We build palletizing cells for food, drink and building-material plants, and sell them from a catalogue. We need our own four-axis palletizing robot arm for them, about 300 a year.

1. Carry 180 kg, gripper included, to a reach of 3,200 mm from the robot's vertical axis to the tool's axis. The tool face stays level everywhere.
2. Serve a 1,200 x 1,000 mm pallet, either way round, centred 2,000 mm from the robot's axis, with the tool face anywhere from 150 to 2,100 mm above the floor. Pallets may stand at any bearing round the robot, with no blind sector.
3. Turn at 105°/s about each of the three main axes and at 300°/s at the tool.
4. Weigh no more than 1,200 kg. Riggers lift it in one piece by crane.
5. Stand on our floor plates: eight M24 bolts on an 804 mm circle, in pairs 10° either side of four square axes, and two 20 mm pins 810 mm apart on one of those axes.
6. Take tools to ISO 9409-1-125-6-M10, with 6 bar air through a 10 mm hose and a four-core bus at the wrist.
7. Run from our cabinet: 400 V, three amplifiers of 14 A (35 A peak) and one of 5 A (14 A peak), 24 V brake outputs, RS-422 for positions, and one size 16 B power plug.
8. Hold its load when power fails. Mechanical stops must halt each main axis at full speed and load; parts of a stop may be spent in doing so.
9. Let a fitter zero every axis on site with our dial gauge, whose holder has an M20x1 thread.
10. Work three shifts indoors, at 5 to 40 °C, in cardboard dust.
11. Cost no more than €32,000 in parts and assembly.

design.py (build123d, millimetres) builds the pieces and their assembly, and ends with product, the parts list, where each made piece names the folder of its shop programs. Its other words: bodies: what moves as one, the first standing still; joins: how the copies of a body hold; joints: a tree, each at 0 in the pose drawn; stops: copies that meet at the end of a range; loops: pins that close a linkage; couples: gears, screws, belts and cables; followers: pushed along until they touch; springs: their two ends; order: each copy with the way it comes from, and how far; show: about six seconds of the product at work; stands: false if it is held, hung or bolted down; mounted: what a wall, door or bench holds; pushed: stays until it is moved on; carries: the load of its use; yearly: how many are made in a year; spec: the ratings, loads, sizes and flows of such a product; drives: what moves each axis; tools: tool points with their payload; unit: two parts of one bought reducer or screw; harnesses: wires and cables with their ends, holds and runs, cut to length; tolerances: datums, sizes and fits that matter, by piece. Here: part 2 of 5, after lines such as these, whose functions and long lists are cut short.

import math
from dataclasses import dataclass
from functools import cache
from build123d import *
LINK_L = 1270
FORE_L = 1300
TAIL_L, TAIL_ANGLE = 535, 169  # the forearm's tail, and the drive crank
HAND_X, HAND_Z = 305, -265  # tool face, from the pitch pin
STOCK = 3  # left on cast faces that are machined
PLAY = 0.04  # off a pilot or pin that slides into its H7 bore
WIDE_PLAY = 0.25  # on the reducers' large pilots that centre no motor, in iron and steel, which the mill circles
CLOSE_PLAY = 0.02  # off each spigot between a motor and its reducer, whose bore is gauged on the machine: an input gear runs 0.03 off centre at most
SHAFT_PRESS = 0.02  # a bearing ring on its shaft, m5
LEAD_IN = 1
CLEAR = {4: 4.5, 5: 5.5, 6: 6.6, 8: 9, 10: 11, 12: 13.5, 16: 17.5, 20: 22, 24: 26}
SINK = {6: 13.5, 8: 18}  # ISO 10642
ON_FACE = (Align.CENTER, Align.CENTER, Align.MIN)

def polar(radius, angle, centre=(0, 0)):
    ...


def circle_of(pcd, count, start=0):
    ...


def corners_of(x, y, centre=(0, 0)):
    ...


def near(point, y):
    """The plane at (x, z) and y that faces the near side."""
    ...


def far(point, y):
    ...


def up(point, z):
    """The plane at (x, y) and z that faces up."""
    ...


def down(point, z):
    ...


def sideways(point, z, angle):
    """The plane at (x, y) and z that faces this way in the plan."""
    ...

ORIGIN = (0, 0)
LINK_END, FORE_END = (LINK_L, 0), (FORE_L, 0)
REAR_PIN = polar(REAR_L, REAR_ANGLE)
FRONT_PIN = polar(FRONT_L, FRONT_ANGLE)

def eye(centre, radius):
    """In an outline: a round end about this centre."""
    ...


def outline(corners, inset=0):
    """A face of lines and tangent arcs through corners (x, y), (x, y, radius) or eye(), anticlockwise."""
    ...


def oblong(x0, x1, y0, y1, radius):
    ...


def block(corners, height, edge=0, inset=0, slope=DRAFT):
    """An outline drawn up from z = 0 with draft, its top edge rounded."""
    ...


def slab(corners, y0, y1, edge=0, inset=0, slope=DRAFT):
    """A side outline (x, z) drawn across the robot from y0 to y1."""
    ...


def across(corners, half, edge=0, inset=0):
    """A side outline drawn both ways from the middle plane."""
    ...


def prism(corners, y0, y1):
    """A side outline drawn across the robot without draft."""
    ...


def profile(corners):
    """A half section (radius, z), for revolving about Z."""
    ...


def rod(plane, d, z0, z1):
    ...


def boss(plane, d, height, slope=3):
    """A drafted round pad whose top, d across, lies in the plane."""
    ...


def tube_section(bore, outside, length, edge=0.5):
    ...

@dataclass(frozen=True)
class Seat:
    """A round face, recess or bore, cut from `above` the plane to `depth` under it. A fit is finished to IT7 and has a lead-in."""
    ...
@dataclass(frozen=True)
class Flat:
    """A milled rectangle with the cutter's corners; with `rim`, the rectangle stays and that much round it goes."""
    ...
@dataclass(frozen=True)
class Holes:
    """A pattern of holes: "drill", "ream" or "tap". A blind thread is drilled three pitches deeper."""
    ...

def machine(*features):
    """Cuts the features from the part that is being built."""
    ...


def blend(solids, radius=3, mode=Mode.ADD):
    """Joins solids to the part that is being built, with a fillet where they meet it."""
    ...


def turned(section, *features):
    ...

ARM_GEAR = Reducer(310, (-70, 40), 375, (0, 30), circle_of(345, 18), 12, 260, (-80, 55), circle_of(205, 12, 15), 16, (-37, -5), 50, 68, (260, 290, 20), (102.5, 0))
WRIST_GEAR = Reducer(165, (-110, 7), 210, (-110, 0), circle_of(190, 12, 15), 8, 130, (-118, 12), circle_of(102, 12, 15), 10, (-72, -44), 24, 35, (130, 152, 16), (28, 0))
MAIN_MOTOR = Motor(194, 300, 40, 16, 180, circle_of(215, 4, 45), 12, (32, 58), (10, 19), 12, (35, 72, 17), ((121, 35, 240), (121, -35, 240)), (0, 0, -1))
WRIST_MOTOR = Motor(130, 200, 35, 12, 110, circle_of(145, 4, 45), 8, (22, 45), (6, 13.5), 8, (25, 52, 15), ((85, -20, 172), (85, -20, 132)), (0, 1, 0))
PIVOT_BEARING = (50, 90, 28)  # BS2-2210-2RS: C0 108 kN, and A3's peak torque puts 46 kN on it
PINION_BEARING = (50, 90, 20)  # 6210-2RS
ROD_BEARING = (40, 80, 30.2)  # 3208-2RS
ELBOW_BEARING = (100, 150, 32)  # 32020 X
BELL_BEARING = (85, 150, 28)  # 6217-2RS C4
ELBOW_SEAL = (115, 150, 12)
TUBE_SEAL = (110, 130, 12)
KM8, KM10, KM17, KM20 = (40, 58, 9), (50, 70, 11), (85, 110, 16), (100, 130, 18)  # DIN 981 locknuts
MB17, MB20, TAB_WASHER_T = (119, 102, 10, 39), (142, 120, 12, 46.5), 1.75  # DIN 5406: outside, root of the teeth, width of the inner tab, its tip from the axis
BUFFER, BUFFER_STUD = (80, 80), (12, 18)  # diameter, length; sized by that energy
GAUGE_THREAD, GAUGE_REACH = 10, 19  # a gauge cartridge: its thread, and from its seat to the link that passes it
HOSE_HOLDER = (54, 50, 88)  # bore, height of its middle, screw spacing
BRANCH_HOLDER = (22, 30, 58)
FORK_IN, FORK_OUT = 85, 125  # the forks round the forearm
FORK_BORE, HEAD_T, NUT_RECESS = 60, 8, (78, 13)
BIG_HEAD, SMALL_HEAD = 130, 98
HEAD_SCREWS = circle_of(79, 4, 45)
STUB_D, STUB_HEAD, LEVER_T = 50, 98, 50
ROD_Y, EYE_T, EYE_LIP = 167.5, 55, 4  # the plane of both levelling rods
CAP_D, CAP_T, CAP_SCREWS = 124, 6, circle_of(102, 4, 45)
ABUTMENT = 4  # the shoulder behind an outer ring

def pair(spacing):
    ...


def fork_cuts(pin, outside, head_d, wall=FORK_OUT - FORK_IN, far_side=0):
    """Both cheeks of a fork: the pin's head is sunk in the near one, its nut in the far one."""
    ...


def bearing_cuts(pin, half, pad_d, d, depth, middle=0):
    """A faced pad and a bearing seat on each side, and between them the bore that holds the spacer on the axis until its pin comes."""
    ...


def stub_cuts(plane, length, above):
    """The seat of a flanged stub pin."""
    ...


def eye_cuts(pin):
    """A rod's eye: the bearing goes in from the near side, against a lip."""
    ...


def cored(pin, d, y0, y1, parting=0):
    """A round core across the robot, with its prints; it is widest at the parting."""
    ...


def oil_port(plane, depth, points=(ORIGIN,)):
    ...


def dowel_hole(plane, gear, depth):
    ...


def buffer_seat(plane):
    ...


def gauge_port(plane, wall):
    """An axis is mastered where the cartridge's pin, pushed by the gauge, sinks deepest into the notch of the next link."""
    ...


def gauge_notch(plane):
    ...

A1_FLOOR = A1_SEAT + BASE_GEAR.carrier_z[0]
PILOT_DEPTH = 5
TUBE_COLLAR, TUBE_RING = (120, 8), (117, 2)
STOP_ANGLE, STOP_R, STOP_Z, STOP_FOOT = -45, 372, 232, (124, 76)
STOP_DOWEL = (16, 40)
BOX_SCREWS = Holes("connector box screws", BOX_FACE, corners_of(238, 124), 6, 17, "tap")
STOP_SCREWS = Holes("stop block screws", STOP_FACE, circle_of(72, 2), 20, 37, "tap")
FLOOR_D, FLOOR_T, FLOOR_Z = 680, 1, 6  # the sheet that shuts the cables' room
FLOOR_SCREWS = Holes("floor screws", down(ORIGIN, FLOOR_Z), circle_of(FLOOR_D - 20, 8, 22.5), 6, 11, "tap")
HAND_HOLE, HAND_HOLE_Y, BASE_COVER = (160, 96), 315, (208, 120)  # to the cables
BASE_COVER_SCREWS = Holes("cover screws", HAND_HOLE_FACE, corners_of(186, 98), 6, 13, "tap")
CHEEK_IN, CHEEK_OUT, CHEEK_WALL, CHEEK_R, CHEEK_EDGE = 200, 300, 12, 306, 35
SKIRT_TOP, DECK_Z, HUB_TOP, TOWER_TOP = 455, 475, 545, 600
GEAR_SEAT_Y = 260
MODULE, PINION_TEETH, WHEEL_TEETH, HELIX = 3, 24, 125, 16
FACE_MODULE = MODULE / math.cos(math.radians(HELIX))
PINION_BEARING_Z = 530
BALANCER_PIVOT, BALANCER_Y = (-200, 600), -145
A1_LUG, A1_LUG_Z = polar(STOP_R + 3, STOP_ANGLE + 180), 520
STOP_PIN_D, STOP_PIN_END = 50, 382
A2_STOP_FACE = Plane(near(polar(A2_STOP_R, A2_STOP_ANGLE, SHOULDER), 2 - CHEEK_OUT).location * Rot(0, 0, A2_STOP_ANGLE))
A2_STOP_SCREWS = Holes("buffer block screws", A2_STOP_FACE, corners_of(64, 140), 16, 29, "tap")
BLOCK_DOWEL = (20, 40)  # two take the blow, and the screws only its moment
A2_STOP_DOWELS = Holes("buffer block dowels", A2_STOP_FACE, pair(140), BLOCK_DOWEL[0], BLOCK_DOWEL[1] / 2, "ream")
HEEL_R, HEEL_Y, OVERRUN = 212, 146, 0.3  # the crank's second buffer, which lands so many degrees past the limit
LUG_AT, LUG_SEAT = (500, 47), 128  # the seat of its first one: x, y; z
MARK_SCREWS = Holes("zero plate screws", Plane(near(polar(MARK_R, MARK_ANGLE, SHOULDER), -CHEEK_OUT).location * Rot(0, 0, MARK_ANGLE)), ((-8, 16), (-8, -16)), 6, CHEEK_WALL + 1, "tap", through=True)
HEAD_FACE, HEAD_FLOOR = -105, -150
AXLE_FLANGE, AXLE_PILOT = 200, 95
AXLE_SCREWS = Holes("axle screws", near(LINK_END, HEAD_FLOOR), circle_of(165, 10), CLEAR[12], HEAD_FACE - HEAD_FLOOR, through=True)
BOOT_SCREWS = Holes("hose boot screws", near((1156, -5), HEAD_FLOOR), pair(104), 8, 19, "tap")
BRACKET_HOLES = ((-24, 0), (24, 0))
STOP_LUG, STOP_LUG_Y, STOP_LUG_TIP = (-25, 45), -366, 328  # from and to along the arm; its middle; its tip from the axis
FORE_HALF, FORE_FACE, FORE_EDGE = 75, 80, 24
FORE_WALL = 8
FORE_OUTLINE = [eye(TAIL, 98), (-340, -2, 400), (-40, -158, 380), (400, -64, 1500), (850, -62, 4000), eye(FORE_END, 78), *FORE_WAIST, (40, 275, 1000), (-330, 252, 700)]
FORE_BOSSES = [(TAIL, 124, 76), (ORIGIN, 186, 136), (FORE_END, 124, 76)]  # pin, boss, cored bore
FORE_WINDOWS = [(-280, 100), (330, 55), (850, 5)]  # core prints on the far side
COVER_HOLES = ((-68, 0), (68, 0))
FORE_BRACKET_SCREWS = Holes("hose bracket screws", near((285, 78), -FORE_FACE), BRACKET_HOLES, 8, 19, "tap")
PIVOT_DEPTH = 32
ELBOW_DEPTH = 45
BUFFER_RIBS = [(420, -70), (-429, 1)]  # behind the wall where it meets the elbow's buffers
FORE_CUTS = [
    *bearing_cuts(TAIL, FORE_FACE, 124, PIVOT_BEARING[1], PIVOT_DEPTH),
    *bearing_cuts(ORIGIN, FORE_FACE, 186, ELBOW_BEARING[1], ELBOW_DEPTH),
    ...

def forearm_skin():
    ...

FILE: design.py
@cache
def forearm_room():
    inner = FORE_HALF - FORE_WALL
    with BuildPart() as room:
        add(across(FORE_OUTLINE, inner, FORE_EDGE - FORE_WALL, FORE_WALL))
        blend([rod(far(pin, 0), d - 10, -FORE_HALF, FORE_HALF) for pin, d, _ in FORE_BOSSES], mode=Mode.SUBTRACT)
        x, _, z = FORE_BRACKET_SCREWS.plane.origin
        add([boss(far((x + dx, z), -51), 22, 24) for dx, _ in BRACKET_HOLES], mode=Mode.SUBTRACT)
        add([rod(far(rib, 0), 56, -FORE_HALF, FORE_HALF) for rib in BUFFER_RIBS], mode=Mode.SUBTRACT)
        add(prism(oblong(-9, 9, -140, -80, 0), -32, 32), mode=Mode.SUBTRACT)  # carries the grease ways
        for x, z in FORE_WINDOWS:
            add(slab([eye((x - 28, z), 26), eye((x + 28, z), 26)], inner - 5, FORE_HALF + 35))
    return room.part


def forearm_cores():
    return [forearm_room(), *[cored(pin, bore, -115, 115) for pin, _, bore in FORE_BOSSES]]


def make_forearm():
    with BuildPart() as forearm:
        add(forearm_skin())
        add(forearm_cores(), mode=Mode.SUBTRACT)
        machine(*FORE_CUTS)
    return forearm.part


# ================================================================ drive crank and push rod
# The crash force of 92 kN strains the crank to 70 MPa and the rod to 115; holding 180 kg with the arm drawn in, to 16 and 26.
CRANK_END = (TAIL_L, 0)
PUSH_HALF, PUSH_FACE = 40, 42
CRANK_IN, CRANK_OUT = 47, 87
CRANK_FACE = GEAR_SEAT_Y + ARM_GEAR.carrier_z[0]
CRANK_FLOOR = CRANK_FACE - 35
A3_CARRIER_SCREWS = Holes("carrier screws", far(ORIGIN, CRANK_FACE), ARM_GEAR.carrier_holes, CLEAR[16], CRANK_FACE - CRANK_FLOOR, through=True)
A3_DOWEL = dowel_hole(A3_CARRIER_SCREWS.plane, ARM_GEAR, A3_CARRIER_SCREWS.depth)
A3_BUFFER, HEEL_BUFFER = (buffer_seat(plane) for plane in (up(LUG_AT, LUG_SEAT), up((-HEEL_R, HEEL_Y), 0)))  # forearm up, forearm down
CRANK_CUTS = [
    Seat("screw face", near(ORIGIN, CRANK_FLOOR), 236, above=STOCK + 1),
    *fork_cuts(CRANK_END, CRANK_OUT, BIG_HEAD),
    Seat("hub face", far(ORIGIN, CRANK_FACE + PILOT_DEPTH), 320, above=STOCK + 1),
    Seat("carrier pilot", far(ORIGIN, CRANK_FACE + PILOT_DEPTH), ARM_GEAR.carrier_d, PILOT_DEPTH, fit=True),
    A3_CARRIER_SCREWS,
    A3_DOWEL,
    Seat("buffer face", A3_BUFFER.plane, BUFFER[0] + 6, above=STOCK + 2),
    A3_BUFFER,
    Seat("buffer face", HEEL_BUFFER.plane, BUFFER[0] + 6, above=STOCK + 2),
    HEEL_BUFFER,
]


@cache
def crank_skin():
    with BuildPart() as skin:
        add(slab([eye(ORIGIN, 160), eye(CRANK_END, 86)], CRANK_OUT, -CRANK_OUT, edge=10))
        # The flanks run out round the hub in one slope, which leaves the cables their way along the axis
        extrude(outline([(-200, -100), (335, -100), (-90, 45, 300), (-200, 45)]), 200, both=True, mode=Mode.SUBTRACT)
        top = CRANK_FACE + PILOT_DEPTH + STOCK
        blend(boss(far(ORIGIN, top), 304, top - CRANK_OUT + 2, slope=2), 4)
        add(slab([(112, -122, 18), (345, -88, 22), (345, 88, 22), (112, 122, 18), (190, 0, 140)], -CRANK_OUT - 5, CRANK_OUT - 20, edge=10, slope=2), mode=Mode.SUBTRACT)
        x, _, z = A3_BUFFER.plane.origin
        add(slab([(x - 62, 60, 8), (x + 56, 60, 8), (x + 40, z + STOCK, 8), (x - 42, z + STOCK, 8)], CRANK_OUT, -CRANK_OUT + 12, edge=4, slope=1))  # the lug bridges the fork
        add(slab([(-126, 72, 7), (-160, STOCK + 2, 14), (-HEEL_R - 42, STOCK + 2, 6), (-HEEL_R - 42, -36, 14), (-100, -95, 8)], CRANK_OUT, HEEL_Y + 38, edge=3))  # heel
    return skin.part


def crank_cores():
    slot = [(370, -150, 10), (660, -150, 10), (660, 170, 10), (515, 88, 30), (370, 84, 10)]
    cup = far(ORIGIN, 0) * turned([(0, -60), (134, -60), (137, CRANK_OUT), (135, CRANK_FLOOR - STOCK, 8), (0, CRANK_FLOOR - STOCK)])
    return [slab(slot, CRANK_IN, -CRANK_IN) + cored(CRANK_END, FORK_BORE - 6, -120, 120, CRANK_OUT), cup]


def make_drive_crank():
    with BuildPart() as crank:
        add(crank_skin())
        add(crank_cores(), mode=Mode.SUBTRACT)
        machine(*CRANK_CUTS)
    return crank.part


PUSH_OUTLINE = [eye(ORIGIN, 80), (235, 104, 300), (620, 140, 1800), (1040, 74, 18), (1085, 205, 18), (900, 262, 700), (580, 303, 1500), (180, 258, 330)]
# The bow is a closed box; its core stands on three prints in the far wall, where bending strains it least
PUSH_WALL, PUSH_WINDOWS, PUSH_WINDOW_D = 10, [(270, 188), (590, 220), (890, 180)], 44
PUSH_ROOM = [(62, -14, 12), (228, 140, 200), (620, 168, 1800), eye((945, 165), 45), (580, 277, 1500), (200, 234, 150), (-6, 70, 12), (58, 56, 50)]
PUSH_FORK = [(995, 78, 18), (1060, 52, 200), eye(LINK_END, 87), (1120, 200, 400), (1022, 236, 18)]
PUSH_HOLE = (1078, 140)
PUSH_RIB, PUSH_RIB_H = [eye((275, 122), 14), (620, 138, 1800), eye((1025, 88), 14), (620, 166, 1800)], 6  # along the bow's inner edge
PUSH_CUTS = [*bearing_cuts(ORIGIN, PUSH_FACE, 124, PIVOT_BEARING[1], PIVOT_DEPTH), *fork_cuts(LINK_END, FORK_OUT, BIG_HEAD)]


@cache
def push_rod_skin():
    with BuildPart() as skin:
        for side, facing in ((-1, near), (1, far)):
            add(slab(PUSH_OUTLINE, 0, side * PUSH_HALF, edge=14))
            blend(boss(facing(ORIGIN, side * (PUSH_FACE + STOCK)), 120, 10))
        blend(across(PUSH_FORK, FORK_OUT, edge=12), 25)
        run_out = Solid.extrude(outline([(230, -25), (480, -55), (LINK_L, -55), (LINK_L, 55), (480, 55), (230, 25)]), (0, 0, 200))
        add(across(PUSH_RIB, PUSH_HALF + PUSH_RIB_H, edge=5) & run_out)
    return skin.part


def pocket_core(corners, mouth, floor):
    """A pocket in the far side, with its print"""
    return slab(corners, mouth, floor, edge=7, slope=3) + slab(corners, mouth, mouth + 25, slope=3)


def push_rod_cores():
    slot = [(960, 10, 10), (1250, -140, 10), (1410, -60, 10), (1400, 150, 10), (1190, 240, 10), (1145, 82, 40)]
    fork = across(slot, FORK_IN, edge=4) + cored(LINK_END, FORK_BORE - 4, -155, 155)
    room = across(PUSH_ROOM, PUSH_HALF - PUSH_WALL, edge=10) + [boss(far(window, PUSH_HALF + 35), PUSH_WINDOW_D, 55, slope=1.5) for window in PUSH_WINDOWS]
    return [fork, cored(PUSH_HOLE, 84, -155, 155), cored(ORIGIN, 76, -75, 75), room]


def make_push_rod():
    with BuildPart() as push_rod:
        add(push_rod_skin())
        add(push_rod_cores(), mode=Mode.SUBTRACT)
        machine(*PUSH_CUTS)
    return push_rod.part


# ================================================================ levelling linkage
LEVEL_HALF = 25
LEVEL_OUTLINE = [eye(ORIGIN, 80), (250, 42, 450), (635, 78, 2200), (1020, 42, 450), eye(LINK_END, 80), (1030, 200, 600), (635, 252, 1900), (240, 200, 600)]
LEVEL_POCKET = [(115, 5, 14), (248, 64, 300), (635, 100, 2200), (1022, 64, 300), (1155, 5, 14), (1190, 100, 14), (1025, 178, 500), (635, 230, 1900), (245, 178, 500), (80, 100, 14)]
LEVEL_CUTS = [*eye_cuts(ORIGIN), *eye_cuts(LINK_END)]


@cache
def levelling_rod_skin():
    with BuildPart() as skin:
        for side, facing in ((-1, near), (1, far)):
            add(slab(LEVEL_OUTLINE, 0, side * LEVEL_HALF, edge=9))
            blend([boss(facing(pin, side * (EYE_T / 2 + STOCK)), CAP_D + 4, 10) for pin in (ORIGIN, LINK_END)])
    return skin.part


def eye_core(pin):
    return cored(pin, 66, -60, 60)


def levelling_rod_cores():
    return [eye_core(ORIGIN), eye_core(LINK_END), pocket_core(LEVEL_POCKET, LEVEL_HALF, -9)]


def make_levelling_rod():
    with BuildPart() as levelling_rod:
        add(levelling_rod_skin())
        add(levelling_rod_cores(), mode=Mode.SUBTRACT)
        machine(*LEVEL_CUTS)
    return levelling_rod.part


BELL_Y, BELL_HUB_Y, BELL_HUB_HALF = CHEEK_IN + LEVER_T / 2, 237, 40
BELL_OUTLINE = [eye(ORIGIN, 104), eye(FRONT_PIN, 72), (105, 295, 80), eye(REAR_PIN, 72), (-215, 105, 250)]
BELL_POCKET = [(-95, 92, 16), (0, 135, 120), (90, 88, 16), (165, 150, 16), (150, 250, 16), (95, 268, 40), (-210, 254, 16), (-205, 140, 16)]
BELL_SEATS = [far(pin, CHEEK_IN + LEVER_T) for pin in (REAR_PIN, FRONT_PIN)]
BELL_CUTS = [
    *bearing_cuts(ORIGIN, BELL_HUB_HALF, 186, *BELL_BEARING[1:], middle=BELL_HUB_Y),
    *[cut for seat in BELL_SEATS for cut in stub_cuts(seat, LEVER_T, STOCK + 1)],
]


@cache
def bell_crank_skin():
    with BuildPart() as skin:
        for side, facing, face in ((-1, near, CHEEK_IN), (1, far, CHEEK_IN + LEVER_T + STOCK)):
            add(slab(BELL_OUTLINE, BELL_Y, face, edge=8))
            add(slab(BELL_POCKET, face + side, BELL_Y + side * 9, edge=7, slope=8), mode=Mode.SUBTRACT)
            top = BELL_HUB_Y + side * (BELL_HUB_HALF + STOCK)
            blend(boss(facing(ORIGIN, top), 180, abs(top - face) + 4))
    return skin.part


def bell_crank_cores():
    return [cored(pin, d, 165, 310, BELL_Y) for pin, d in ((ORIGIN, 136), (REAR_PIN, STUB_D - 6), (FRONT_PIN, STUB_D - 6))]


def make_bell_crank():
    with BuildPart() as bell_crank:
        add(bell_crank_skin())
        add(bell_crank_cores(), mode=Mode.SUBTRACT)
        machine(*BELL_CUTS)
    return bell_crank.part


ROD_TUBE = (40, 110, 3, 6)
EYE_NECK, TONGUE_L, GLUE_GAP = 90, 50, 0.6  # epoxy paste fills what the extrusion leaves of the gap
ROD_TUBE_L = FORE_L - 2 * EYE_NECK
TONGUE = Flat(
    "tongue", Plane((EYE_NECK + TONGUE_L, 0, 0), (0, 0, 1), (1, 0, 0)),
    ROD_TUBE[1] - 2 * (ROD_TUBE[2] + GLUE_GAP), ROD_TUBE[0] - 2 * (ROD_TUBE[2] + GLUE_GAP), TONGUE_L, above=1, radius=4, rim=16,
)
CROSS_PIN, CROSS_PIN_X = (10, ROD_TUBE[0]), 28  # two through each tongue carry the rod's force and set its length
TONGUE_PINS = Holes("cross pins", near((EYE_NECK + CROSS_PIN_X, 0), -ROD_TUBE[0] / 2), pair(56), CROSS_PIN[0], ROD_TUBE[0] + 0.5, "ream", through=True)
TUBE_PINS = [Holes("cross pins", near((x, 0), -ROD_TUBE[0] / 2), TONGUE_PINS.points, *CROSS_PIN, "ream", through=True) for x in (CROSS_PIN_X, ROD_TUBE_L - CROSS_PIN_X)]
ROD_EYE_CUTS = [*eye_cuts(ORIGIN), Flat("tongue's end", TONGUE.plane, 124, 56, above=STOCK + 1), TONGUE, TONGUE_PINS]


@cache
def rod_eye_skin():
    with BuildPart() as skin:
        for side, facing in ((-1, near), (1, far)):
            add(slab([eye(ORIGIN, 68), (EYE_NECK + TONGUE_L + STOCK, -55, 3), (EYE_NECK + TONGUE_L + STOCK, 55, 3)], 0, side * (ROD_TUBE[0] / 2 + 0.5), edge=3))
            blend(boss(facing(ORIGIN, side * (EYE_T / 2 + STOCK)), CAP_D - 2, 14, slope=2))
    return skin.part


def make_rod_eye():
    with BuildPart() as rod_eye:
        add(rod_eye_skin())
        add(eye_core(ORIGIN), mode=Mode.SUBTRACT)
        machine(*ROD_EYE_CUTS)
    return rod_eye.part


def make_upper_rod():
    width, height, wall, corner = ROD_TUBE
    with BuildPart() as tube:
        with BuildSketch(Plane.YZ):
            RectangleRounded(width, height, corner)
            RectangleRounded(width - 2 * wall, height - 2 * wall, corner - wall, mode=Mode.SUBTRACT)
        extrude(amount=ROD_TUBE_L)
        machine(*TUBE_PINS)
    return tube.part


# ================================================================ wrist housing
HAND = (HAND_X, 0)
WRIST_SOLE, BULKHEAD_HALF = -125, 84
WRIST_ARM = [eye(ORIGIN, 63), (150, -108, 200), (300, -112, 15), (300, -8, 15), (130, 12, 150)]
WRIST_LEVER = [eye(ORIGIN, 63), (150, -108, 200), (345, -113, 15), (340, 60, 200), eye(FRONT_PIN, 64), (95, 200, 300), (-35, 95, 120)]
LEVER_WINDOW = [(45, 62, 12), (215, 45, 16), (135, 145, 25)]
LEVER_SEAT = near(FRONT_PIN, FORK_IN)
WRIST_HOLDER_SCREWS = Holes("hose holder screws", near((285, 12), -164), pair(HOSE_HOLDER[2]), 6, 15, "tap")
A4_MOTOR_SCREWS = Holes("motor screws", up(HAND, 0), WRIST_MOTOR.holes, 8, 16, "tap")
A4_CASE_SCREWS = Holes("case screws", down(HAND, WRIST_SOLE), WRIST_GEAR.case_holes, 8, 18, "tap")
A4_PLUGS = [oil_port(near((HAND_X + 12, -78), -134), 22), oil_port(far((HAND_X + 12, -50), 134), 22)]  # level, fill
USER_PORTS = Holes("user line ports", up((HAND_X + 148, 52), 46), pair(34), 12, 16, "tap", fine=1.5)
WRIST_CUTS = [
    *fork_cuts(ORIGIN, FORK_OUT, SMALL_HEAD, far_side=FORK_IN + LEVER_T - FORK_OUT),
    *stub_cuts(LEVER_SEAT, LEVER_T, STOCK + 1),
    Flat("holder pad", WRIST_HOLDER_SCREWS.plane, 50, 136, above=STOCK + 1),
    WRIST_HOLDER_SCREWS,
    *[Seat("plug face", port.plane, 28, above=20) for port in A4_PLUGS],
    *A4_PLUGS,
    Holes("tool air outlet", far((USER_PORTS.plane.origin.X, 26), BULKHEAD_HALF), (ORIGIN,), 10, 12, "tap", fine=1),
    Seat("sole", down(HAND, WRIST_SOLE), 276, above=STOCK + 1),
    Seat("case pilot", down(HAND, WRIST_SOLE), WRIST_GEAR.case_d, 8, fit=True),
    A4_CASE_SCREWS,
    Flat("motor face", up(HAND, 0), 136, 131, above=STOCK + 1),
    Seat("motor pilot", up(HAND, 0), WRIST_MOTOR.pilot, 6, fit=True),
    A4_MOTOR_SCREWS,
    Flat("user port face", up((HAND_X + 148, 0), 46), 70, 190, above=STOCK + 3),
    USER_PORTS,
]


def wrist_slot():
    side = [(-120, -160, 10), (165, -160, 10), (165, -20, 10), (380, -20, 10), (380, 300, 10), (-120, 300, 10)]
    return across(side, FORK_IN, edge=4)


@cache
def wrist_skin():
    with BuildPart() as skin:
        add(slab(WRIST_ARM, 0, -FORK_OUT, edge=8))
        add(slab(WRIST_LEVER, 0, FORK_IN + LEVER_T, edge=9))
        add(wrist_slot(), mode=Mode.SUBTRACT)
        add(slab(LEVER_WINDOW, FORK_IN + LEVER_T + 1, FORK_IN - 1, slope=3), mode=Mode.SUBTRACT)
        add(boss(LEVER_SEAT.offset(STOCK), STUB_HEAD - 2, 5))
        add(up(HAND, 0) * Solid.revolve(profile([(0, WRIST_SOLE - STOCK), (130, WRIST_SOLE - STOCK), (160, STOCK, 8), (0, STOCK)]), 360, Axis.Z))
        x, y, z = WRIST_HOLDER_SCREWS.plane.origin
        blend(slab(oblong(x - 16, x + 16, z - 60, z + 58, 12), -132, y - STOCK, slope=3))
        add(across([(HAND_X + 95, -60, 10), (HAND_X + 140, -60, 10), (HAND_X + 172, 51, 10), (HAND_X + 122, 51, 10)], BULKHEAD_HALF, edge=6))
    return skin.part


@cache
def wrist_room():
    """The oil chamber between motor and reducer"""
    with BuildPart() as room:
        chamber = [(0, -160), (76, -160), (76, -96), (125, -96, 10), (140, -26, 10), (51, -26), (51, 40), (0, 40)]
        add(up(HAND, 0) * Solid.revolve(profile(chamber), 360, Axis.Z))
        add([rod(port.plane, 34, -20, 10) for port in A4_PLUGS], mode=Mode.SUBTRACT)
    return room.part


def wrist_cores():
    return [wrist_room(), cored(ORIGIN, FORK_BORE - 4, -160, 170), boss(far(FRONT_PIN, 170), STUB_D - 10, 110, slope=1)]


def make_wrist_housing():
    with BuildPart() as housing:
        add(wrist_skin())
        add(wrist_cores(), mode=Mode.SUBTRACT)
        machine(*WRIST_CUTS)
    return housing.part


# ================================================================ small castings and milled pieces
FLANGE_D, FLANGE_RIM, FLANGE_ROOF, FLANGE_H = 385, 24, 28, 62
FLANGE_RING = (316, 3)  # O-ring: bore, cord
FLANGE_MOTOR_SCREWS = Holes("motor screws", up(ORIGIN, FLANGE_H), MAIN_MOTOR.holes, 12, 22, "tap")  # blind, as there is oil behind
FLANGE_PLUGS = oil_port(up(ORIGIN, FLANGE_H), FLANGE_H - FLANGE_ROOF + 1, pair(240))
FLANGE_SCREWS = Holes("rim screws", up(ORIGIN, FLANGE_RIM), ARM_GEAR.case_holes, CLEAR[12], FLANGE_RIM, through=True)


def ring_groove(plane, bore, cord):
    """A face groove that squeezes its O-ring by a fifth."""
    return Seat("O-ring groove", plane, bore + cord * 2.4, cord * 0.8, island=bore - cord * 0.4)


MOTOR_FLANGE_CUTS = [
    Seat("rim face", down(ORIGIN, 0), FLANGE_D + 10, above=STOCK + 1),
    Seat("pilot", down(ORIGIN, 0), ARM_GEAR.case_d, 11, fit=True),
    Seat("motor pilot", down(ORIGIN, FLANGE_ROOF), MAIN_MOTOR.pilot, FLANGE_H - FLANGE_ROOF, fit=True),  # finished through from this side, so that the two run true
    ring_groove(down(ORIGIN, 0), *FLANGE_RING),
    Seat("motor face", up(ORIGIN, FLANGE_H), 310, above=STOCK + 1),
    Seat("motor pilot, undersize", up(ORIGIN, FLANGE_H), MAIN_MOTOR.pilot - LEAD_IN, 6, fit=True),
    Seat("screw face", up(ORIGIN, FLANGE_RIM), 371, above=STOCK + 1, island=320),
    FLANGE_SCREWS,
    FLANGE_MOTOR_SCREWS,
    FLANGE_PLUGS,
]


def motor_flange_skin():
    top, rim = FLANGE_H + STOCK, FLANGE_RIM + STOCK
    return turned([(0, -STOCK), (FLANGE_D / 2, -STOCK), (FLANGE_D / 2 - 1, rim, 4), (156, rim, 4), (152, top, 5), (0, top)])


def motor_flange_core():
    return turned([(0, -30), (151, -30), (152, -STOCK), (151, 8, 3), (137, 8), (136, FLANGE_ROOF, 4), (87, FLANGE_ROOF), (85, 90), (0, 90)])


def make_motor_flange():
    with BuildPart() as flange:
        add(motor_flange_skin())
        add(motor_flange_core(), mode=Mode.SUBTRACT)
        machine(*MOTOR_FLANGE_CUTS)
    return flange.part


# The trailing stop. The column's pin drags the dog to either end of its track; an overrun there bends the pin, which is then renewed.
# Arm and payload bring 4.5 kJ at full reach and speed. The pin yields at 9.4 kN m, or 80 kN on the dog, and has taken it all at 27 degrees.
STOP_H, STOP_END_WALL, RAIL_T = 130, 22, 16
DOG, DOG_PEG, DOG_PLAY, DOG_TRAVEL = (44, 40, 30), (24, 42), 0.4, 82
STOP_FLOOR, TRACK_L = STOP_H - DOG[2] - DOG_PLAY, DOG[0] + 2 * DOG_TRAVEL
RAIL_HOLES = Holes("screws", up(ORIGIN, RAIL_T), tuple((side * x, 28) for side in (-1, 1) for x in (45, 80)), CLEAR[8], RAIL_T, through=True, sink=SINK[8])
RAIL_SCREWS = Holes("rail screws", up(ORIGIN, STOP_H), tuple((x, side * y) for side in (1, -1) for x, y in RAIL_HOLES.points), 8, 17, "tap")
STOP_BLOCK_HOLES = Holes("foot screws", up(ORIGIN, STOP_FLOOR), STOP_SCREWS.points, CLEAR[20], STOP_FLOOR, through=True, counterbore=(32, 22))
STOP_BLOCK_CUTS = [
    Flat("foot", down(ORIGIN, 0), STOP_FOOT[0] + 32, STOP_FOOT[1] + 22, above=STOCK + 1),
    Holes("dowel", down(ORIGIN, 0), (ORIGIN,), STOP_DOWEL[0], STOP_DOWEL[1] / 2 + 2, "ream"),
    Flat("rail seat", up(ORIGIN, STOP_H), TRACK_L, STOP_FOOT[1] + 22, above=RAIL_T + 1),
    Flat("dog's track", up(ORIGIN, STOP_H), TRACK_L, DOG[1] + DOG_PLAY, DOG[2] + DOG_PLAY, radius=6),
    STOP_BLOCK_HOLES,
    RAIL_SCREWS,
]
DOG_CUTS = [
    Flat("foot's corners", down(ORIGIN, 0), *DOG[:2], DOG[2] + 1, above=1, radius=7, rim=10),
    Flat("peg's sides", up(ORIGIN, DOG[2]), DOG[0] + 6, DOG_PEG[0], above=DOG_PEG[1], radius=2, rim=12),
]
STOP_PIN_L, STOP_PIN_FREE, STOP_PIN_PRESS = TOWER_TOP - STOP_PIN_END, A1_LUG_Z - STOP_PIN_END, 0.07
STOP_PIN_SECTION = [
    (0, 0), *[(STOP_PIN_D / 2 + more, z) for more, z in (
        (-1.1, 0), (-0.1, 1), (-0.1, STOP_PIN_FREE - 3), (STOP_PIN_PRESS / 2, STOP_PIN_FREE), (STOP_PIN_PRESS / 2, STOP_PIN_L - 1), (-1, STOP_PIN_L),
    )], (0, STOP_PIN_L),
]


def stop_block_skin():
    foot, end, top = STOP_FOOT[0] / 2, TRACK_L / 2 + STOP_END_WALL, STOP_H + RAIL_T
    side = [(-foot, -STOCK, 2), (foot, -STOCK, 2), (end, 34, 12), (end, top, 4), (-end, top, 4), (-end, 34, 12)]
    with BuildPart() as skin:
        add(across(side, STOP_FOOT[1] / 2))
    return skin.part


def make_stop_block():
    with BuildPart() as stop_block:
        add(stop_block_skin())
        machine(*STOP_BLOCK_CUTS)
    return stop_block.part


def stop_rail_blank():
    half = TRACK_L / 2 - 0.5
    with BuildPart() as blank:
        extrude(outline(oblong(-half, half, DOG_PEG[0] / 2 + 0.6, STOP_FOOT[1] / 2 + 0.6, 2)), RAIL_T, dir=(0, 0, 1))
    return blank.part


def make_stop_rail():
    with BuildPart() as rail:
        add(stop_rail_blank())
        machine(RAIL_HOLES)
    return rail.part


def stop_dog_blank():
    with BuildPart() as blank:
        Box(*DOG[:2], DOG[2] + DOG_PEG[1], align=ON_FACE)
    return blank.part


def make_stop_dog():
    with BuildPart() as dog:
        add(stop_dog_blank())
        machine(*DOG_CUTS)
    return dog.part


def make_stop_pin():
    return turned(STOP_PIN_SECTION)


BUFFER_FOOT, BUFFER_FOOT_T, POST_TOP, BLOCK_COUNTERBORE = (100, 180), 27, 108, (26, 17)
BUFFER_SEAT, BUFFER_LEAN = 28, 25.5  # each buffer stands square to its lug on the link arm
A2_BUFFERS = [buffer_seat(sideways((0, side * BUFFER_SEAT), A2_STOP_FACE.origin.Y - STOP_LUG_Y, side * (90 + BUFFER_LEAN))) for side in (-1, 1)]
BLOCK_DOWEL_HOLES = Holes("dowels", down(ORIGIN, 0), A2_STOP_DOWELS.points, BLOCK_DOWEL[0], BUFFER_FOOT_T, "ream", through=True)
BUFFER_BLOCK_CUTS = [
    Flat("foot", down(ORIGIN, 0), BUFFER_FOOT[0] + 22, BUFFER_FOOT[1] + 22, above=STOCK + 1),
    BLOCK_DOWEL_HOLES,
    *[Flat("buffer face", Plane(Pos(0, side * BUFFER_SEAT, BUFFER_FOOT_T + 0.5) * Rot(0, 0, side * BUFFER_LEAN) * Pos(0, side * 12)), 136, 24, above=POST_TOP - BUFFER_FOOT_T) for side in (-1, 1)],
    Holes("foot screws", up(ORIGIN, BUFFER_FOOT_T), A2_STOP_SCREWS.points, CLEAR[16], BUFFER_FOOT_T, through=True, counterbore=BLOCK_COUNTERBORE),
    *A2_BUFFERS,
]

def buffer_block_skin():
    x, y, slope = BUFFER_FOOT[0] / 2, BUFFER_FOOT[1] / 2, math.tan(math.radians(BUFFER_LEAN))
    narrow, wide = (BUFFER_SEAT + 5 + end * (x - 6) * slope for end in (-1, 1))
    with BuildPart() as skin:
        add(Pos(0, 0, -STOCK) * block(oblong(-x, x, -y, y, 10), BUFFER_FOOT_T + STOCK))
        blend(Pos(0, 0, 20) * block([(6 - x, -narrow, 5), (x - 6, -wide, 8), (x - 6, wide, 8), (6 - x, narrow, 5)], POST_TOP - 20, slope=1.1))
    return skin.part


def make_buffer_block():
    with BuildPart() as buffer_block:
        add(buffer_block_skin())
        machine(*BUFFER_BLOCK_CUTS)
    return buffer_block.part


GAUGE_HOLDER, TOOL_R, A4_GAUGE_Z = (44, 14, 24), 80, 17  # under the A4 reducer, facing the tool flange's rim
GAUGE_HOLDER_Y = TOOL_R + GAUGE_REACH - GAUGE_HOLDER[1] / 2
GAUGE_HOLDER_Z = WRIST_SOLE + WRIST_GEAR.case_z[0] - HAND_Z - GAUGE_HOLDER[2] / 2
GAUGE_HOLDER_HOLES = Holes("screws", down((GAUGE_HOLDER[0] / 2, 0), -GAUGE_HOLDER[2] / 2), circle_of(24, 2), CLEAR[5], GAUGE_HOLDER[2], through=True, counterbore=(9.5, 5.5))
A4_GAUGE = gauge_port(far((GAUGE_HOLDER[0] / 2, A4_GAUGE_Z - GAUGE_HOLDER_Z), GAUGE_HOLDER[1] / 2), GAUGE_HOLDER[1])


def gauge_holder_blank():
    with BuildPart() as blank:
        Box(*GAUGE_HOLDER, align=(Align.MIN, Align.CENTER, Align.CENTER))
    return blank.part


def make_gauge_holder():
    with BuildPart() as gauge_holder:
        add(gauge_holder_blank())
        machine(GAUGE_HOLDER_HOLES, A4_GAUGE)
    return gauge_holder.part


LEVER_R, LEVER_ANGLE, LEVER_PLATE, LEVER_BORE = 185, 119, 20, 150  # the counterbalance's lever on the shoulder carrier
# It takes every second thread of the carrier's inner face; the driver stands in the crank's open hub, with 290 mm of room.
LEVER_HOLES = Holes("carrier screws", up(ORIGIN, LEVER_PLATE - PILOT_DEPTH), ARM_GEAR.carrier_holes[::2], CLEAR[16], LEVER_PLATE - PILOT_DEPTH, through=True)
LEVER_DOWEL = dowel_hole(LEVER_HOLES.plane, ARM_GEAR, LEVER_HOLES.depth)
LEVER_PIN_SEAT = up(polar(LEVER_R, LEVER_ANGLE), LEVER_PLATE - HEAD_T)
BALANCER_LEVER_CUTS = [
    Seat("carrier pilot", up(ORIGIN, LEVER_PLATE), ARM_GEAR.carrier_d + WIDE_PLAY - CLOSE_PLAY, PILOT_DEPTH, fit=True),
    *stub_cuts(LEVER_PIN_SEAT, LEVER_PLATE - HEAD_T, HEAD_T),
    LEVER_HOLES,
    LEVER_DOWEL,
]


def balancer_lever_blank():
    with BuildPart() as blank:
        with BuildSketch():
            add(outline([eye(ORIGIN, 145), eye(polar(LEVER_R, LEVER_ANGLE), 62)]))
            Circle(LEVER_BORE / 2, mode=Mode.SUBTRACT)
            with Locations(polar(LEVER_R, LEVER_ANGLE)):
                Circle(STUB_D / 2 - 2, mode=Mode.SUBTRACT)
        extrude(amount=LEVER_PLATE)
    return blank.part


def make_balancer_lever():
    with BuildPart() as lever:
        add(balancer_lever_blank())
        machine(*BALANCER_LEVER_CUTS)
    return lever.part


# ================================================================ turned pieces
def threaded_end(d, pitch, shoulder, length):
    """From the tip of a locknut's thread, over its relief, up to the seat that ends at `shoulder`."""
    r, tip, relief = d / 2, shoulder - length, 0.8 * pitch
    return [(r - pitch, tip), (r, tip + pitch), (r, shoulder + 1 - 2 * pitch), (r - relief, shoulder + 1 - 2 * pitch), (r - relief, shoulder + 1), (r, shoulder + 1)]


@dataclass(frozen=True)
class Pin:
    """A flanged pin: its head stands on z = 0; under it a shank, a bearing seat and a thread for a locknut."""

    head_d: float
    shank_d: float
    shank_l: float
    seat_l: float
    nut: tuple
    pitch: float = 1.5

    @property
    def shoulder(self):
        return -self.shank_l - self.seat_l

    @property
    def thread(self):
        return {"male": True, "d": self.nut[0], "pitch": self.pitch, "from": [0, 0, self.shoulder - self.nut[2] - 2], "to": [0, 0, self.shoulder + 1 - 2 * self.pitch]}

    @property
    def section(self):
        end, shank, head = threaded_end(self.nut[0], self.pitch, self.shoulder, self.nut[2] + 2), (self.shank_d - PLAY) / 2, self.head_d / 2
        body = [(self.nut[0] / 2, -self.shank_l), (shank - 1, -self.shank_l), (shank, 1 - self.shank_l), (shank, 0), (head, 0), (head, HEAD_T - 1), (head - 1, HEAD_T)]
        return [(0, end[0][1]), *end, *body, (0, HEAD_T)]


PIN_CUTS = [
    Holes("head screws", up(ORIGIN, HEAD_T), HEAD_SCREWS, CLEAR[6], HEAD_T, through=True, sink=SINK[6]),
    Seat("centre recess", up(ORIGIN, HEAD_T), 34, 2),
    Holes("puller thread", up(ORIGIN, HEAD_T - 2), (ORIGIN,), 10, 15, "tap"),
]
FORE_SEAT, PUSH_SEAT = FORE_FACE - PIVOT_DEPTH, PUSH_FACE - PIVOT_DEPTH  # from the middle to each bearing
FORK_SHANK = FORK_OUT - HEAD_T - FORE_SEAT - PIVOT_BEARING[2]
SLEEVE_L = FORK_OUT - NUT_RECESS[1] + 0.5 - FORE_SEAT - PIVOT_BEARING[2]
BALANCER_EYE_Y = BALANCER_Y - ROD_BEARING[2] / 2
TAIL_PIN = Pin(BIG_HEAD, FORK_BORE, FORK_SHANK, 2 * (FORE_SEAT + PIVOT_BEARING[2]) + SLEEVE_L, KM10)
WRIST_PIN = Pin(SMALL_HEAD, FORK_BORE, FORK_SHANK, TAIL_PIN.seat_l, KM10)
CRANK_PIN = Pin(BIG_HEAD, FORK_BORE, FORK_SHANK, 2 * (PUSH_SEAT + PIVOT_BEARING[2]) + SLEEVE_L, KM10)
ROD_PIN = Pin(STUB_HEAD, STUB_D, CHEEK_IN + LEVER_T - (ROD_Y + EYE_T / 2 - EYE_LIP), ROD_BEARING[2], KM8)
BALANCER_PIN = Pin(STUB_HEAD, STUB_D, BALANCER_EYE_Y + CHEEK_OUT - HEAD_T, ROD_BEARING[2], KM8)
LEVER_PIN = Pin(STUB_HEAD, STUB_D, BALANCER_EYE_Y + CRANK_FACE + PILOT_DEPTH - HEAD_T, ROD_BEARING[2], KM8)


def make_tail_pin():
    return turned(TAIL_PIN.section, *PIN_CUTS)


def make_wrist_pin():
    return turned(WRIST_PIN.section, *PIN_CUTS)


def make_crank_pin():
    return turned(CRANK_PIN.section, *PIN_CUTS)


def make_rod_pin():
    return turned(ROD_PIN.section, *PIN_CUTS)


def make_balancer_pin():
    return turned(BALANCER_PIN.section, *PIN_CUTS)


def make_lever_pin():
    return turned(LEVER_PIN.section, *PIN_CUTS)


CAP_SPIGOT, CAP_R = EYE_T - EYE_LIP - ROD_BEARING[2], ROD_BEARING[1] / 2 - 0.1
CAP_SECTION = [(0, 0), (35, 0), (35, -CAP_SPIGOT), (CAP_R - 1, -CAP_SPIGOT), (CAP_R, 1 - CAP_SPIGOT), (CAP_R, 0), (CAP_D / 2, 0), (CAP_D / 2, CAP_T - 1.5), (CAP_D / 2 - 1.5, CAP_T), (0, CAP_T)]
CAP_CUTS = [Holes("screws", up(ORIGIN, CAP_T), CAP_SCREWS, CLEAR[6], CAP_T, through=True, sink=SINK[6]), Seat("centre recess", up(ORIGIN, CAP_T), 24, 1.5)]


def make_bearing_cap():
    return turned(CAP_SECTION, *CAP_CUTS)


ELBOW_SEAT = FORE_FACE - ELBOW_DEPTH
ELBOW_OUTER = ELBOW_SEAT + ELBOW_BEARING[2]
SLIP = 0.1  # a spacer on its pin
SPACER_COLLAR = 10


def collared(bearing, outside, length):
    """A spacer between two bearings. Its collar, 1 mm under the bore, keeps it within the lead-in of the pin."""
    sleeve, r, low, high = tube_section(bearing[0] + SLIP, outside, length, 1), bearing[1] / 2 - ABUTMENT - 0.5, (length - SPACER_COLLAR) / 2, (length + SPACER_COLLAR) / 2
    return [*sleeve[:3], (outside / 2, low), (r, low), (r, high), (outside / 2, high), *sleeve[3:]]


PIN_SLEEVE = tube_section(PIVOT_BEARING[0] + PLAY, FORK_BORE - PLAY, SLEEVE_L)
FOREARM_SPACER = collared(PIVOT_BEARING, FORK_BORE, 2 * FORE_SEAT)
PUSH_SPACER = collared(PIVOT_BEARING, FORK_BORE, 2 * PUSH_SEAT)
AXLE_SPACER_L, BELL_SPACER_D = 20, 100  # the first runs under the far seal, from the cone to the locknut
AXLE_SPACER = tube_section(ELBOW_BEARING[0] + SLIP, ELBOW_SEAL[0], AXLE_SPACER_L, 1)
BELL_SPACER = collared(BELL_BEARING, BELL_SPACER_D, 2 * (BELL_HUB_HALF - BELL_BEARING[2]))
CONE_SPACER = collared(ELBOW_BEARING, ELBOW_SEAL[0], 2 * ELBOW_SEAT)  # ground to suit its two bearings: it sets their preload, and takes the nut's force


def make_cone_spacer():
    return turned(CONE_SPACER)


def make_pin_sleeve():
    return turned(PIN_SLEEVE)


def make_forearm_spacer():
    return turned(FOREARM_SPACER)


def make_push_rod_spacer():
    return turned(PUSH_SPACER)


def make_axle_spacer():
    return turned(AXLE_SPACER)


def make_bell_crank_spacer():
    return turned(BELL_SPACER)


# The elbow axle: z = 0 lies on the link arm
AXLE_FLANGE_T, AXLE_LAND, AXLE_PITCH = 21, 96, 2
NECK_D, NECK_W, NECK_FILLET, NECK_EDGE = 48, 48, 6, 1  # in the plane of the rods' forces; with the heel's buffer squeezed to half, the upper rod clears it by 29 mm, and the land beside it by 5
AXLE_STEP, AXLE_SHOULDER = HEAD_FACE + ELBOW_OUTER, HEAD_FACE - ELBOW_OUTER - AXLE_SPACER_L
BELL_STEP, BELL_SHOULDER = (HEAD_FACE - BELL_HUB_Y + side * BELL_HUB_HALF for side in (1, -1))
NECK_ENDS = [HEAD_FACE - ROD_Y + side * NECK_W / 2 for side in (-1, 1)]
AXLE_END, BELL_END = (threaded_end(nut[0], AXLE_PITCH, shoulder, nut[2] + 4) for nut, shoulder in ((KM20, AXLE_SHOULDER), (KM17, BELL_SHOULDER)))
AXLE_THREAD, BELL_THREAD = ({"male": True, "d": nut[0], "pitch": AXLE_PITCH, "from": [0, 0, end[0][1]], "to": [0, 0, end[2][1]]} for nut, end in ((KM20, AXLE_END), (KM17, BELL_END)))
AXLE_R, AXLE_SEAL_R, AXLE_LAND_R, AXLE_PILOT_R = AXLE_FLANGE / 2, ELBOW_SEAL[0] / 2, AXLE_LAND / 2, (AXLE_PILOT - PLAY) / 2
AXLE_NECK = [
    (AXLE_LAND_R, NECK_ENDS[0] - NECK_EDGE), (AXLE_LAND_R - NECK_EDGE, NECK_ENDS[0]),
    *[(NECK_D / 2, z, NECK_FILLET) for z in NECK_ENDS],
    (AXLE_LAND_R - NECK_EDGE, NECK_ENDS[1]), (AXLE_LAND_R, NECK_ENDS[1] + NECK_EDGE),
]
AXLE_SECTION = [
    (0, BELL_END[0][1]), *BELL_END, (KM17[0] / 2, BELL_STEP), (AXLE_LAND_R, BELL_STEP), *AXLE_NECK,
    *AXLE_END, (KM20[0] / 2, AXLE_STEP), (AXLE_SEAL_R - 1, AXLE_STEP), (AXLE_SEAL_R, AXLE_STEP + 2),
    (AXLE_SEAL_R, -AXLE_FLANGE_T), (AXLE_R, -AXLE_FLANGE_T), (AXLE_R, -1), (AXLE_R - 1, 0),
    (AXLE_PILOT_R, 0), (AXLE_PILOT_R, PILOT_DEPTH - 1), (AXLE_PILOT_R - 1, PILOT_DEPTH), (0, PILOT_DEPTH),
]
AXLE_CUTS = [
    Flat("tab washer's keyway", sideways((KM20[0] / 2, 0), (AXLE_SHOULDER + BELL_STEP) / 2, 0), AXLE_SHOULDER - BELL_STEP + 16, MB20[2] + 2, 4, above=1, radius=6.5),
    Flat("bell tab washer's keyway", sideways((KM17[0] / 2, 0), BELL_SHOULDER - 10, 0), 36, MB17[2] + 2, 4, above=1, radius=5.5),
    Holes("link arm screws", up(ORIGIN, 0), AXLE_SCREWS.points, 12, AXLE_FLANGE_T, "tap", through=True),
]


def make_elbow_axle():
    return turned(AXLE_SECTION, *AXLE_CUTS)


TUBE_L, TUBE_IN, TUBE_OUT = HUB_TOP + 5 - A1_FLOOR + TUBE_COLLAR[1], 50, TUBE_SEAL[0] / 2
COLLAR_R, COLLAR_T, COLLAR_GROOVE = (TUBE_COLLAR[0] - SLIP) / 2, TUBE_COLLAR[1] - 2 * SLIP, (2.6, 5.4)
TUBE_SECTION = [
    (TUBE_IN, 2), (TUBE_IN + 2, 0), (COLLAR_R, 0),
    (COLLAR_R, COLLAR_GROOVE[0]), *[(TUBE_RING[0] / 2, z) for z in COLLAR_GROOVE], (COLLAR_R, COLLAR_GROOVE[1]), (COLLAR_R, COLLAR_T),
    (TUBE_OUT, COLLAR_T), (TUBE_OUT, TUBE_L - 3), (TUBE_OUT - 1, TUBE_L), (TUBE_IN + 2, TUBE_L), (TUBE_IN, TUBE_L - 2),
]


def make_guide_tube():
    return turned(TUBE_SECTION)


# ISO 9409-1-125-6-M10: rim 160 h8, pilot 80 H7, pin hole 10 H7. z = 0 is the tool face.
TOOL_T = WRIST_SOLE + WRIST_GEAR.carrier_z[0] - HAND_Z
TOOL_BACK, TOOL_PILOT, TOOL_RECESS = TOOL_T + PILOT_DEPTH, WRIST_GEAR.carrier_d / 2, 8
TOOL_SECTION = [(0, TOOL_RECESS), (40, TOOL_RECESS), (40, 1), (41, 0), (TOOL_R - 1, 0), (TOOL_R, 1), (TOOL_R, TOOL_BACK - 1), (TOOL_R - 1, TOOL_BACK), (TOOL_PILOT + 1, TOOL_BACK), (TOOL_PILOT, TOOL_BACK - 1), (TOOL_PILOT, TOOL_T), (0, TOOL_T)]
TOOL_SCREWS = Holes("carrier screws", down(ORIGIN, 0), WRIST_GEAR.carrier_holes, CLEAR[10], TOOL_T, through=True, counterbore=(17, 11))
A4_DOWEL = dowel_hole(down(ORIGIN, TOOL_RECESS), WRIST_GEAR, TOOL_T - TOOL_RECESS)
TOOL_CUTS = [
    TOOL_SCREWS,
    A4_DOWEL,
    Holes("tool screws", down(ORIGIN, 0), circle_of(125, 6, 30), 10, 13, "tap"),
    Holes("tool pin", down(ORIGIN, 0), circle_of(125, 1), 10, 12, "ream"),
    gauge_notch(far((0, A4_GAUGE_Z), TOOL_R)),
]


def make_tool_flange():
    return turned(TOOL_SECTION, *TOOL_CUTS)


# ================================================================ the A1 helical gear stage
# The teeth run at 13 m/s, and press with 450 MPa at the motor's peak torque, against 700 that the tempered steel bears without end.
# They are helical and finish-hobbed to grade 7 as the last cut, with no quench to warp them, as the shop grinds no teeth
BACKLASH = 0.15
WHEEL_Z, WHEEL_T, WHEEL_BORE = 400, 29, 150
WHEEL_SCREWS = Holes("sleeve screws", up(ORIGIN, WHEEL_T), circle_of(176, 8), CLEAR[8], WHEEL_T, through=True)
WHEEL_CUTS = [Seat("bore", up(ORIGIN, WHEEL_T), WHEEL_BORE, WHEEL_T + 0.5, fit=True), WHEEL_SCREWS]
WHEEL_WINDOWS = (circle_of(274, 8, 22.5), 66)
PINION_Z, PINION_T, PINION_NECK = WHEEL_Z - 2, WHEEL_T + 4, 58
HUB_GAP, SCREW_GRIP = 8, 20  # a gear's hub from its motor's face; the web under its centre screw
PINION_L, PINION_SEAT = TOWER_TOP - HUB_GAP - PINION_Z, PINION_BEARING_Z - PINION_Z
PINION_FLOOR = TOWER_TOP - MAIN_MOTOR.shaft[1] - PINION_Z


def tip_radius(teeth):
    return FACE_MODULE * teeth / 2 + MODULE


def gear_outline(teeth):
    """The section of involute teeth of 20 degrees; one points along +x."""
    pitch_r, pressure = FACE_MODULE * teeth / 2, math.atan(math.tan(math.radians(20)) * FACE_MODULE / MODULE)
    base, root, tip = pitch_r * math.cos(pressure), pitch_r - 1.25 * MODULE, tip_radius(teeth)

    def half_angle(r):
        roll = math.acos(min(base / r, 1))
        return math.degrees((math.pi * FACE_MODULE / 2 - BACKLASH) / (2 * pitch_r) + math.tan(pressure) - pressure - math.tan(roll) + roll)

    start = max(root, base)
    radii, edges = [start + (tip - start) * (k / 4) ** 2 for k in range(5)], []
    for k in range(teeth):
        middle = 360 * k / teeth
        rising, falling = ([polar(r, middle + way * half_angle(r)) for r in radii] for way in (-1, 1))
        feet = [polar(root, middle - half_angle(root)), polar(root, middle + half_angle(root)), polar(root, middle + 360 / teeth - half_angle(root))]
        edges += [Edge.make_spline(rising), Edge.make_line(rising[-1], falling[-1]), Edge.make_spline(falling[::-1]), Edge.make_line(*feet[1:])]
        if root < base:
            edges += [Edge.make_line(feet[0], rising[0]), Edge.make_line(falling[0], feet[1])]
    return Face(Wire.combine(edges)[0])


def helical(teeth, width, helix):
    twist = math.degrees(width * math.tan(math.radians(helix)) / (FACE_MODULE * teeth / 2))
    return Solid.extrude_linear_with_rotation(Rot(0, 0, -twist / 2) * gear_outline(teeth), (0, 0, 0), (0, 0, width), twist)


def make_centre_gear():
    with BuildPart() as gear:
        add(helical(WHEEL_TEETH, WHEEL_T, -HELIX))
        with Locations(*WHEEL_WINDOWS[0]):
            Hole(WHEEL_WINDOWS[1] / 2)
        machine(*WHEEL_CUTS)
    return gear.part


def pinion_section():
    tip, seat, neck, bore, web = tip_radius(PINION_TEETH), (PINION_BEARING[0] + SHAFT_PRESS) / 2, PINION_NECK / 2, MAIN_MOTOR.shaft[0] / 2, PINION_FLOOR - SCREW_GRIP
    outside = [(10, 0), (tip, 0), (tip, PINION_T), (neck, PINION_T), (neck, PINION_SEAT), (seat, PINION_SEAT), (seat, PINION_L - 1), (seat - 1, PINION_L)]
    return [*outside, (bore + 1, PINION_L), (bore, PINION_L - 1), (bore, PINION_FLOOR), (CLEAR[12] / 2, PINION_FLOOR), (CLEAR[12] / 2, web), (10, web)]


KEYWAY_L, KEYWAY_RELIEF = 44, 40


def make_pinion():
    with BuildPart() as pinion:
        revolve(profile(pinion_section()), Axis.Z)
        split(bisect_by=Plane.XY.offset(PINION_T))
        add(helical(PINION_TEETH, PINION_T, HELIX))
        Cylinder(10, PINION_T, align=ON_FACE, mode=Mode.SUBTRACT)
        add(rod(Plane.XY, KEYWAY_RELIEF, PINION_FLOOR, PINION_L - KEYWAY_L), mode=Mode.SUBTRACT)  # the slotting tool runs out here
        with Locations((0, 0, PINION_L)):
            Box(MAIN_MOTOR.key[1] + 0.3, MAIN_MOTOR.key[0], KEYWAY_L, align=(Align.MIN, Align.CENTER, Align.MAX), mode=Mode.SUBTRACT)
    return pinion.part


# ================================================================ connector box
BOX_SIZE, BOX_DEPTH, GASKET_T, PLATE_T = (260, 146), 80, 1.5, 4
GASKET_GAP = 0.8 * GASKET_T
BOX_OPENING = [(x, y, 10) for x, y in ((122, -42), (122, 42), (99, 65), (-99, 65), (-122, 42), (-122, -42), (-99, -65), (99, -65))]
BOX_EARTH = Holes("earth screw", up((-112, 18), 30), (ORIGIN,), 6, 15, "tap")
BOX_CUTS = [
    Flat("base side", down(ORIGIN, 0), 280, 166, above=STOCK + 1),
    Flat("plate side", up(ORIGIN, BOX_DEPTH), 280, 166, above=STOCK + 1),
    Holes("screws", up(ORIGIN, BOX_DEPTH), BOX_SCREWS.points, 7, BOX_DEPTH, through=True),
    Seat("earth face", BOX_EARTH.plane, 18, above=STOCK),
    BOX_EARTH,
]
MOTOR_SOCKET, DATA_SOCKET, BUS_SOCKET, AIR_PORT, EARTH_BAR = (0, -7), (-70, 38), (-78, -8), (-46, -8), (-102, 0)
BAR_SIZE, BAR_WAYS, BAR_PITCH = (10, 96, 10), 7, 9  # each earth conductor has a terminal of its own on this bar
SOCKET_HOLES = corners_of(32, 103)  # heavy-duty housing, size 16 B
SOCKET_SCREWS = Holes("socket screws", up(MOTOR_SOCKET, PLATE_T), SOCKET_HOLES, 4, PLATE_T, "tap", through=True)
EARTH_HOLES = Holes("earth bar screws", up(EARTH_BAR, PLATE_T), pair(80), 6, PLATE_T, "tap", through=True)
PANEL_HOLES = [(DATA_SOCKET, 20), (BUS_SOCKET, 16), (AIR_PORT, 16)]
BOARD_AT, BOARD_SIZE, BOARD_T, BOARD_HOLES = (66, 0), (80, 116), 1.6, corners_of(70, 106)
RESOLVER_HEADERS = [(-18, -19), (16, -19), (-18, -44), (16, -44)]
STANDOFF = (4.2, 8)
RING_T = 1  # a ring terminal


def connector_box_skin():
    x, y = BOX_SIZE[0] / 2 + 1.5, BOX_SIZE[1] / 2 + 1.5
    with BuildPart() as skin:
        with Locations((0, 0, -STOCK)):
            add(block(oblong(-x, x, -y, y, 12), BOX_DEPTH + 2 * STOCK, slope=1))
            add(block(BOX_OPENING, BOX_DEPTH + 2 * STOCK, slope=-1.2), mode=Mode.SUBTRACT)
            x, y, z = BOX_EARTH.plane.origin
            add(block(oblong(x - 16, x + 7, y - 8, y + 8, 4), z + STOCK + 1))
    return skin.part


def make_connector_box():
    with BuildPart() as box:
        add(connector_box_skin())
        machine(*BOX_CUTS)
    return box.part


def box_face():
    with BuildSketch() as face:
        RectangleRounded(*BOX_SIZE, 10)
        with Locations(*BOX_SCREWS.points):
            Circle(CLEAR[6] / 2, mode=Mode.SUBTRACT)
    return face.sketch


def make_box_gasket():
    with BuildPart() as gasket:
        extrude(box_face(), GASKET_T)
        extrude(outline(BOX_OPENING), GASKET_T, mode=Mode.SUBTRACT)
    return gasket.part


def connector_plate_blank():
    with BuildPart() as blank:
        with BuildSketch():
            add(box_face())
            with Locations(MOTOR_SOCKET):
                RectangleRounded(35, 86, 3, mode=Mode.SUBTRACT)
            for place, d in PANEL_HOLES:
                with Locations(place):
                    Circle(d / 2 + 0.2, mode=Mode.SUBTRACT)
            with Locations(BOARD_AT), Locations(*BOARD_HOLES):
                Circle(STANDOFF[0] / 2, mode=Mode.SUBTRACT)
        extrude(amount=PLATE_T)
    return blank.part


def make_connector_plate():
    with BuildPart() as plate:
        add(connector_plate_blank())
        machine(SOCKET_SCREWS, EARTH_HOLES)
    return plate.part


def make_resolver_board():
    with BuildPart() as board:
        with BuildSketch():
            Rectangle(*BOARD_SIZE)
            with Locations(*BOARD_HOLES):
                Circle(1.6, mode=Mode.SUBTRACT)
        extrude(amount=BOARD_T)
    return board.part


# ================================================================ covers, brackets, boot
COVER_T = 2
BRACKET_T, BRACKET_W, BRACKET_H, BRACKET_FOOT, BRACKET_WEB, BRACKET_END = 5, 80, 115, -20, 34, 164
BRACKET_TOP = up((0, 106), BRACKET_H)
HOSE_DIP = 12  # the hose leaves its holder at the elbow steeper than the forearm
BRACKET_TOP_HOLES = Holes("holder screws", BRACKET_TOP, circle_of(HOSE_HOLDER[2], 2, 90 - HOSE_DIP) + pair(BRANCH_HOLDER[2]), CLEAR[6], BRACKET_T, through=True)
BOOT_FOOT, BOOT_L, BOOT_TILT = 14, 90, 25
# The boot is stretched over the conduit, and a band on its neck holds three ribs in the corrugations
BOOT_BORE, BOOT_NECK, BAND_W, BAND_T = 52.6, 63, 12, 0.8
BAND_Z, RIB_PITCH, RIB_H = BOOT_L - 12, 4, 1.5
BOOT_SLEEVE = (8.4, 11, BOOT_FOOT - 1)  # bore, outside, length
BOOT_HOLES = Holes("screws", up(ORIGIN, BOOT_FOOT), BOOT_SCREWS.points, 10.2, BOOT_FOOT, through=True)  # stretched over the sleeves
BOOT_AXIS = Plane((-12, 0, 52), (0, 1, 0), (math.cos(math.radians(BOOT_TILT)), 0, math.sin(math.radians(BOOT_TILT))))


def make_forearm_cover():
    with BuildPart() as cover:
        with BuildSketch():
            SlotOverall(164, 72)
            with Locations(*COVER_HOLES):
                Circle(CLEAR[5] / 2, mode=Mode.SUBTRACT)
        extrude(amount=COVER_T)
    return cover.part


def make_base_cover():
    with BuildPart() as cover:
        with BuildSketch():
            RectangleRounded(*BASE_COVER, 10)
            with Locations(*BASE_COVER_SCREWS.points):
                Circle(CLEAR[6] / 2, mode=Mode.SUBTRACT)
        extrude(amount=COVER_T)
    return cover.part


def make_base_floor():
    with BuildPart() as floor:
        with BuildSketch():
            Circle(FLOOR_D / 2)
            with Locations(ORIGIN, *FLOOR_SCREWS.points):
                Circle(CLEAR[6] / 2, mode=Mode.SUBTRACT)
        extrude(amount=FLOOR_T)
    return floor.part


def make_zero_plate():
    """Its nick is the mark by which A2 is brought near its zero."""
    with BuildPart() as plate:
        with BuildSketch():
            RectangleRounded(36, 50, 5)
            with Locations((18, 0)):
                RegularPolygon(5, 4, mode=Mode.SUBTRACT)
            with Locations(*MARK_SCREWS.points):
                Circle(CLEAR[6] / 2, mode=Mode.SUBTRACT)
        extrude(amount=COVER_T)
    return plate.part
